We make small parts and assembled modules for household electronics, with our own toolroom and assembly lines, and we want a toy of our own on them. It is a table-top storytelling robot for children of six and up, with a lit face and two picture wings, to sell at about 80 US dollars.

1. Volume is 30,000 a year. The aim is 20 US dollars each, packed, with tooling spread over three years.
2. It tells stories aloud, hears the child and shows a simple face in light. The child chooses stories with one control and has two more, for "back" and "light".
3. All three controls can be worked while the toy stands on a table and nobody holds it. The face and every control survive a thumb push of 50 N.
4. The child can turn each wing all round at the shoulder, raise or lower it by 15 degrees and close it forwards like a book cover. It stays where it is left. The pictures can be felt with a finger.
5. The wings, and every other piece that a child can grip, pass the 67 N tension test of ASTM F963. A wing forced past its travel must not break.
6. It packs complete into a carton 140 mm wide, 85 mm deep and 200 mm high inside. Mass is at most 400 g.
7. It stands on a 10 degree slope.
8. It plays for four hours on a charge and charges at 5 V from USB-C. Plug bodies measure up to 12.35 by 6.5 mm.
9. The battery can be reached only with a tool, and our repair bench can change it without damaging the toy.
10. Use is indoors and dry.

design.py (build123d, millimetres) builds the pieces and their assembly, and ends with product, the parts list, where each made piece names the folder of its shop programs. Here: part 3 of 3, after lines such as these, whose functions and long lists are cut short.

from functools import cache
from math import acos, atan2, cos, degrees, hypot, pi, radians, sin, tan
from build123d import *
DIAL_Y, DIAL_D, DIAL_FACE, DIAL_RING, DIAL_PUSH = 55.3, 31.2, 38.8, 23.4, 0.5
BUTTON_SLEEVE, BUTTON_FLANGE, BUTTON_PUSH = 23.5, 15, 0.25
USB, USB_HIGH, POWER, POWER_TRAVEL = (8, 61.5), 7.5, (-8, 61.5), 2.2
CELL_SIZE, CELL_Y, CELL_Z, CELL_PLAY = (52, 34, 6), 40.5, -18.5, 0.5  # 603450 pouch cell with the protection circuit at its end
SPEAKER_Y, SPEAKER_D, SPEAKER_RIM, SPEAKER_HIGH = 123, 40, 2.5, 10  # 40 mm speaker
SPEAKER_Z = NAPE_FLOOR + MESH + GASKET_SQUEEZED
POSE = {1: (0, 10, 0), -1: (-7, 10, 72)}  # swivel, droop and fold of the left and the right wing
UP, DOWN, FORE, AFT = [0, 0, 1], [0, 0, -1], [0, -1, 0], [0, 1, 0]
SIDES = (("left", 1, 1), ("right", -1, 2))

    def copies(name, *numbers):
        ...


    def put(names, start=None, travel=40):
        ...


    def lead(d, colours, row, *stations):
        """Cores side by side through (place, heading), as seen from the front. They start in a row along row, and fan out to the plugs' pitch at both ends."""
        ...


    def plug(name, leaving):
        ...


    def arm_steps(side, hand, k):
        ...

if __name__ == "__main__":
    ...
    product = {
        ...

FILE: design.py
        # Rails: VBUS, 5 V 1.5 A at the peak from the USB-C socket, feeds the TP4056 charger on the port board (0.26 A), which watches the cell's thermistor and lights a red or a green lamp.
        # VBAT, 3.7 to 4.7 V and 1.2 A at the peak, comes from VBUS through a diode while the cable is in, and else from the cell through a FET, so that no load hangs on the charger.
        # It passes a resettable fuse and the power switch, which cuts every load, and reaches the main board by the power lead.
        # There it feeds the MAX98357A amplifier, the regulator for +3V3 (3.3 V 0.6 A), and by the face lead the face board's IS31FL3731, which drives 38 LEDs at a constant current.
        # +3V3 feeds the ESP32-S3, and the key board's microphone by the key lead,
        # which also takes the encoder and the three switches to the module's inputs. The amplifier drives the speaker by the speaker pair.
        # There is no motor, and no wire enters a wing.
        "cables": [
            # the cell's lead: plus (red) on pin 1 of its socket, minus (black) on pin 2, and the thermistor (white) on pin 3
            *lead(1, ["red", "black", "white"], (1, 0, 0), plug("cell", True), ((-13, 71, -8), (-1, 0, 1)), ((-18, 71, -6.8), (-1, -0.1, -0.1)), ((-26, 67.5, -10), (-1, -1, -0.5)),
                  ((-30.3, 60, -14.5), (0, -1, -0.3)), ((-29.2, 56, -15.3), (1, -1, -0.1)), ((-CELL_SIZE[0] / 2, 54.5, CELL_Z + 3), (1, 0, 0))),
            # the power lead lies in a loop, so that the torso's back can be laid beside the open front
            *lead(1.2, ["red", "black", "yellow", "white"], (1, 0, 0), plug("port", True), ((11, 66.5, -8), (0, -1, 0)), ((9.2, 62.6, -8), (-1, -1, 0)), ((4, 61, -8), (-1, 0, 0)), ((-6, 62.5, -8.3), (-1, 0.2, 0)),
                  ((-16, 64, -8), (-1, 0, 0)), ((-20.6, 62.1, -8), (-1, -1, 0)), ((-22.5, 57.5, -8), (0, -1, 0)), ((-20.6, 52.9, -8), (1, -1, 0)), ((-16, 51, -8), (1, 0, 0)),
                  ((4, 50.5, -7.8), (1, 0, 0)), ((20.5, 48.5, -6), (1, 0, 0)), plug("power", False)),
            *lead(0.9, ["red", "black", *["grey"] * 8], (-1, 0, 0), plug("keys", True), ((0, 22, 0), (0, 0, -1)), ((0, 30, -7), (0, 1, 0)), plug("chest", False)),
            *lead(0.9, ["red", "black", *["grey"] * 4], (-1, 0, 0), plug("face", True), ((-2.5, 105, -6), (0, -1, 0)), ((-2.5, 96, -2), (0, -1, 0)), ((-2.5, 80, -2), (0, -1, 0)), ((-8, 63, -1), (-0.6, -1, 0)),
                  ((-14, 56, -3.5), (-1, -0.5, -0.4)), ((-20.5, 54, -5.5), (-1, 0, 0)), plug("head", False)),
            *lead(0.9, ["black", "red"], (1, 0, 0), ((4, SPEAKER_Y - 13.5, SPEAKER_Z + SPEAKER_RIM + 3), (0, 0, 1)), ((4.5, 105, -7.5), (0, -1, 0.3)), ((4.5, 96, -2), (0, -1, 0)), ((4.5, 80, -2), (0, -1, 0)),
                  ((8, 67, 0), (0.5, -1, 0)), ((14.5, 61, -2), (1, -0.4, -0.5)), ((21, 60, -5.3), (1, 0, 0)), plug("speaker", False)),
        ],
        "order": [
            *[step for side in SIDES for step in arm_steps(*side)],
            {"group": "face board", "steps": [put("Face board-1"), put("Face socket-2", AFT, 10)]},
            {"group": "face", "steps": [put("Light frame-1"), put("Dot diffuser-1", AFT, 15), put("@face board", AFT, 15), put(copies("Face board screw", 1, 2), AFT, 15), put("Face plug-2", AFT, 15)]},
            {"group": "head back", "steps": [put("Head back-1"), put("Speaker mesh-1", FORE, 25), put("Speaker gasket-1", FORE, 25), put("Speaker-1", FORE, 25), put("Speaker clamp-1", FORE, 25), put(copies("Clamp screw", 1, 2), FORE, 25)]},
            {"group": "halo", "steps": [put("Halo-1"), put("Halo mesh-1", AFT, 10), put("Halo back-1", AFT, 10)]},
            {"group": "head", "steps": [put("Head front-1"), put("Visor-1", AFT, 30), put("@face", AFT, 30), put(copies("Frame screw", 1, 2, 3, 4), AFT, 25), put(copies("Ear cap", 1, 2), AFT, 20), put("Neck collar-1", AFT, 25),
                                        put(copies("Collar screw", 1, 2), AFT, 20), put("@head back", AFT, 25), put(copies("Head screw", 1, 2, 3, 4), AFT, 35), put("@halo", AFT, 25), put(copies("Halo screw", 1, 2), AFT, 15)]},
            {"group": "key board", "steps": [put("Key board-1"), put(["Encoder-1", "Encoder shaft-1"], FORE, 10), put(["Tact switch-1", "Tact plunger-1"], FORE, 10), put(["Tact switch-2", "Tact plunger-2"], FORE, 10), put("Key socket-2", AFT, 10),
                                             put(copies("Key cushion", 1, 2, 3), FORE, 10), put("Key frame-1", FORE, 25), put("Dial-1", FORE, 20)]},
            {"group": "main board", "steps": [put("Main board-1"), put(["Speaker socket-1", "Power socket-2", "Face socket-1", "Key socket-1"], AFT, 10)]},
            {"group": "port board", "steps": [put("Port board-1"), put("USB socket-1", AFT, 10), put(["Power switch-1", "Power slider-1"], AFT, 10), put(["Cell socket-1", "Power socket-1"], FORE, 10)]},
            {"group": "retainer", "steps": [put("Cell retainer-1"), put("Cell pad-1", AFT, 10)]},
            {"group": "torso back", "steps": [put("Torso back-1"), put("@port board", FORE), put(copies("Port board screw", 1, 2), FORE), put("Cell bed-1", FORE), put("Cell-1", FORE), put("@retainer", FORE), put(copies("Retainer screw", 1, 2), FORE),
                                              put(["Power plug-1", "Cell plug-1"], FORE)]},
            put("Torso front-1"), put(["Back button-1", "Light button-1", "Microphone boot-1"], AFT, 45), put("@key board", AFT, 45), put(copies("Key board screw", 1, 2, 3, 4), AFT),
            put("Key plug-2", AFT), put("@main board", AFT), put(copies("Main board screw", 1, 2, 3, 4), AFT), put("@head", AFT, 60), put(copies("Neck screw", 1, 2), AFT), put(["Key plug-1", "Face plug-1", "Speaker plug-1"], AFT),
            *[step for side, hand, k in SIDES for step in (put(f"@{side} arm", AFT, 80), put(f"Bearing cap-{k}", AFT), put(copies("Cap screw", 2 * k - 1, 2 * k), AFT), put(f"@{side} foot", AFT, 65), put(f"Foot screw-{k}", AFT))],
            put("Power plug-2", AFT), put("@torso back", AFT, 60), put(copies("Torso screw", 1, 2, 3, 4), AFT, 50),
        ],
        "show": [
            {"light": True, "seconds": 0.3},
            {"move": {"dial.turn": 180, "right fold": -POSE[-1][2], "right swivel": -POSE[-1][0]}, "seconds": 1.2},
            {"move": {"dial.slide": DIAL_PUSH, "back button": BUTTON_PUSH, "light button": BUTTON_PUSH}, "seconds": 0.25},
            {"move": {"dial.slide": 0, "back button": 0, "light button": 0, "left lift": 28, "right lift": 28}, "seconds": 0.8},
            {"move": {"left lift": -8, "right lift": -8}, "seconds": 0.7},
            {"move": {"left swivel": 40, "right swivel": -33, "left lift": 0, "right lift": 0}, "seconds": 0.9},
            {"move": {"left swivel": 0, "right swivel": 0, "left fold": 70, "right fold": 0}, "seconds": 1},
            {"move": {"left fold": 0}, "seconds": 0.8},
            {"move": {"power": POWER_TRAVEL}, "seconds": 0.3},
            {"light": False, "seconds": 0.2},
        ],
        "spec": {"grams": 320, "size": [None, None, 180], "volts": 3.7, "watts": 0.85, "run_hours": 4,
                 "loads": [{"joint": "left fold", "newtons": 67}, {"joint": "left lift", "newtons": 67}]},  # the tension test of ASTM F963
    }
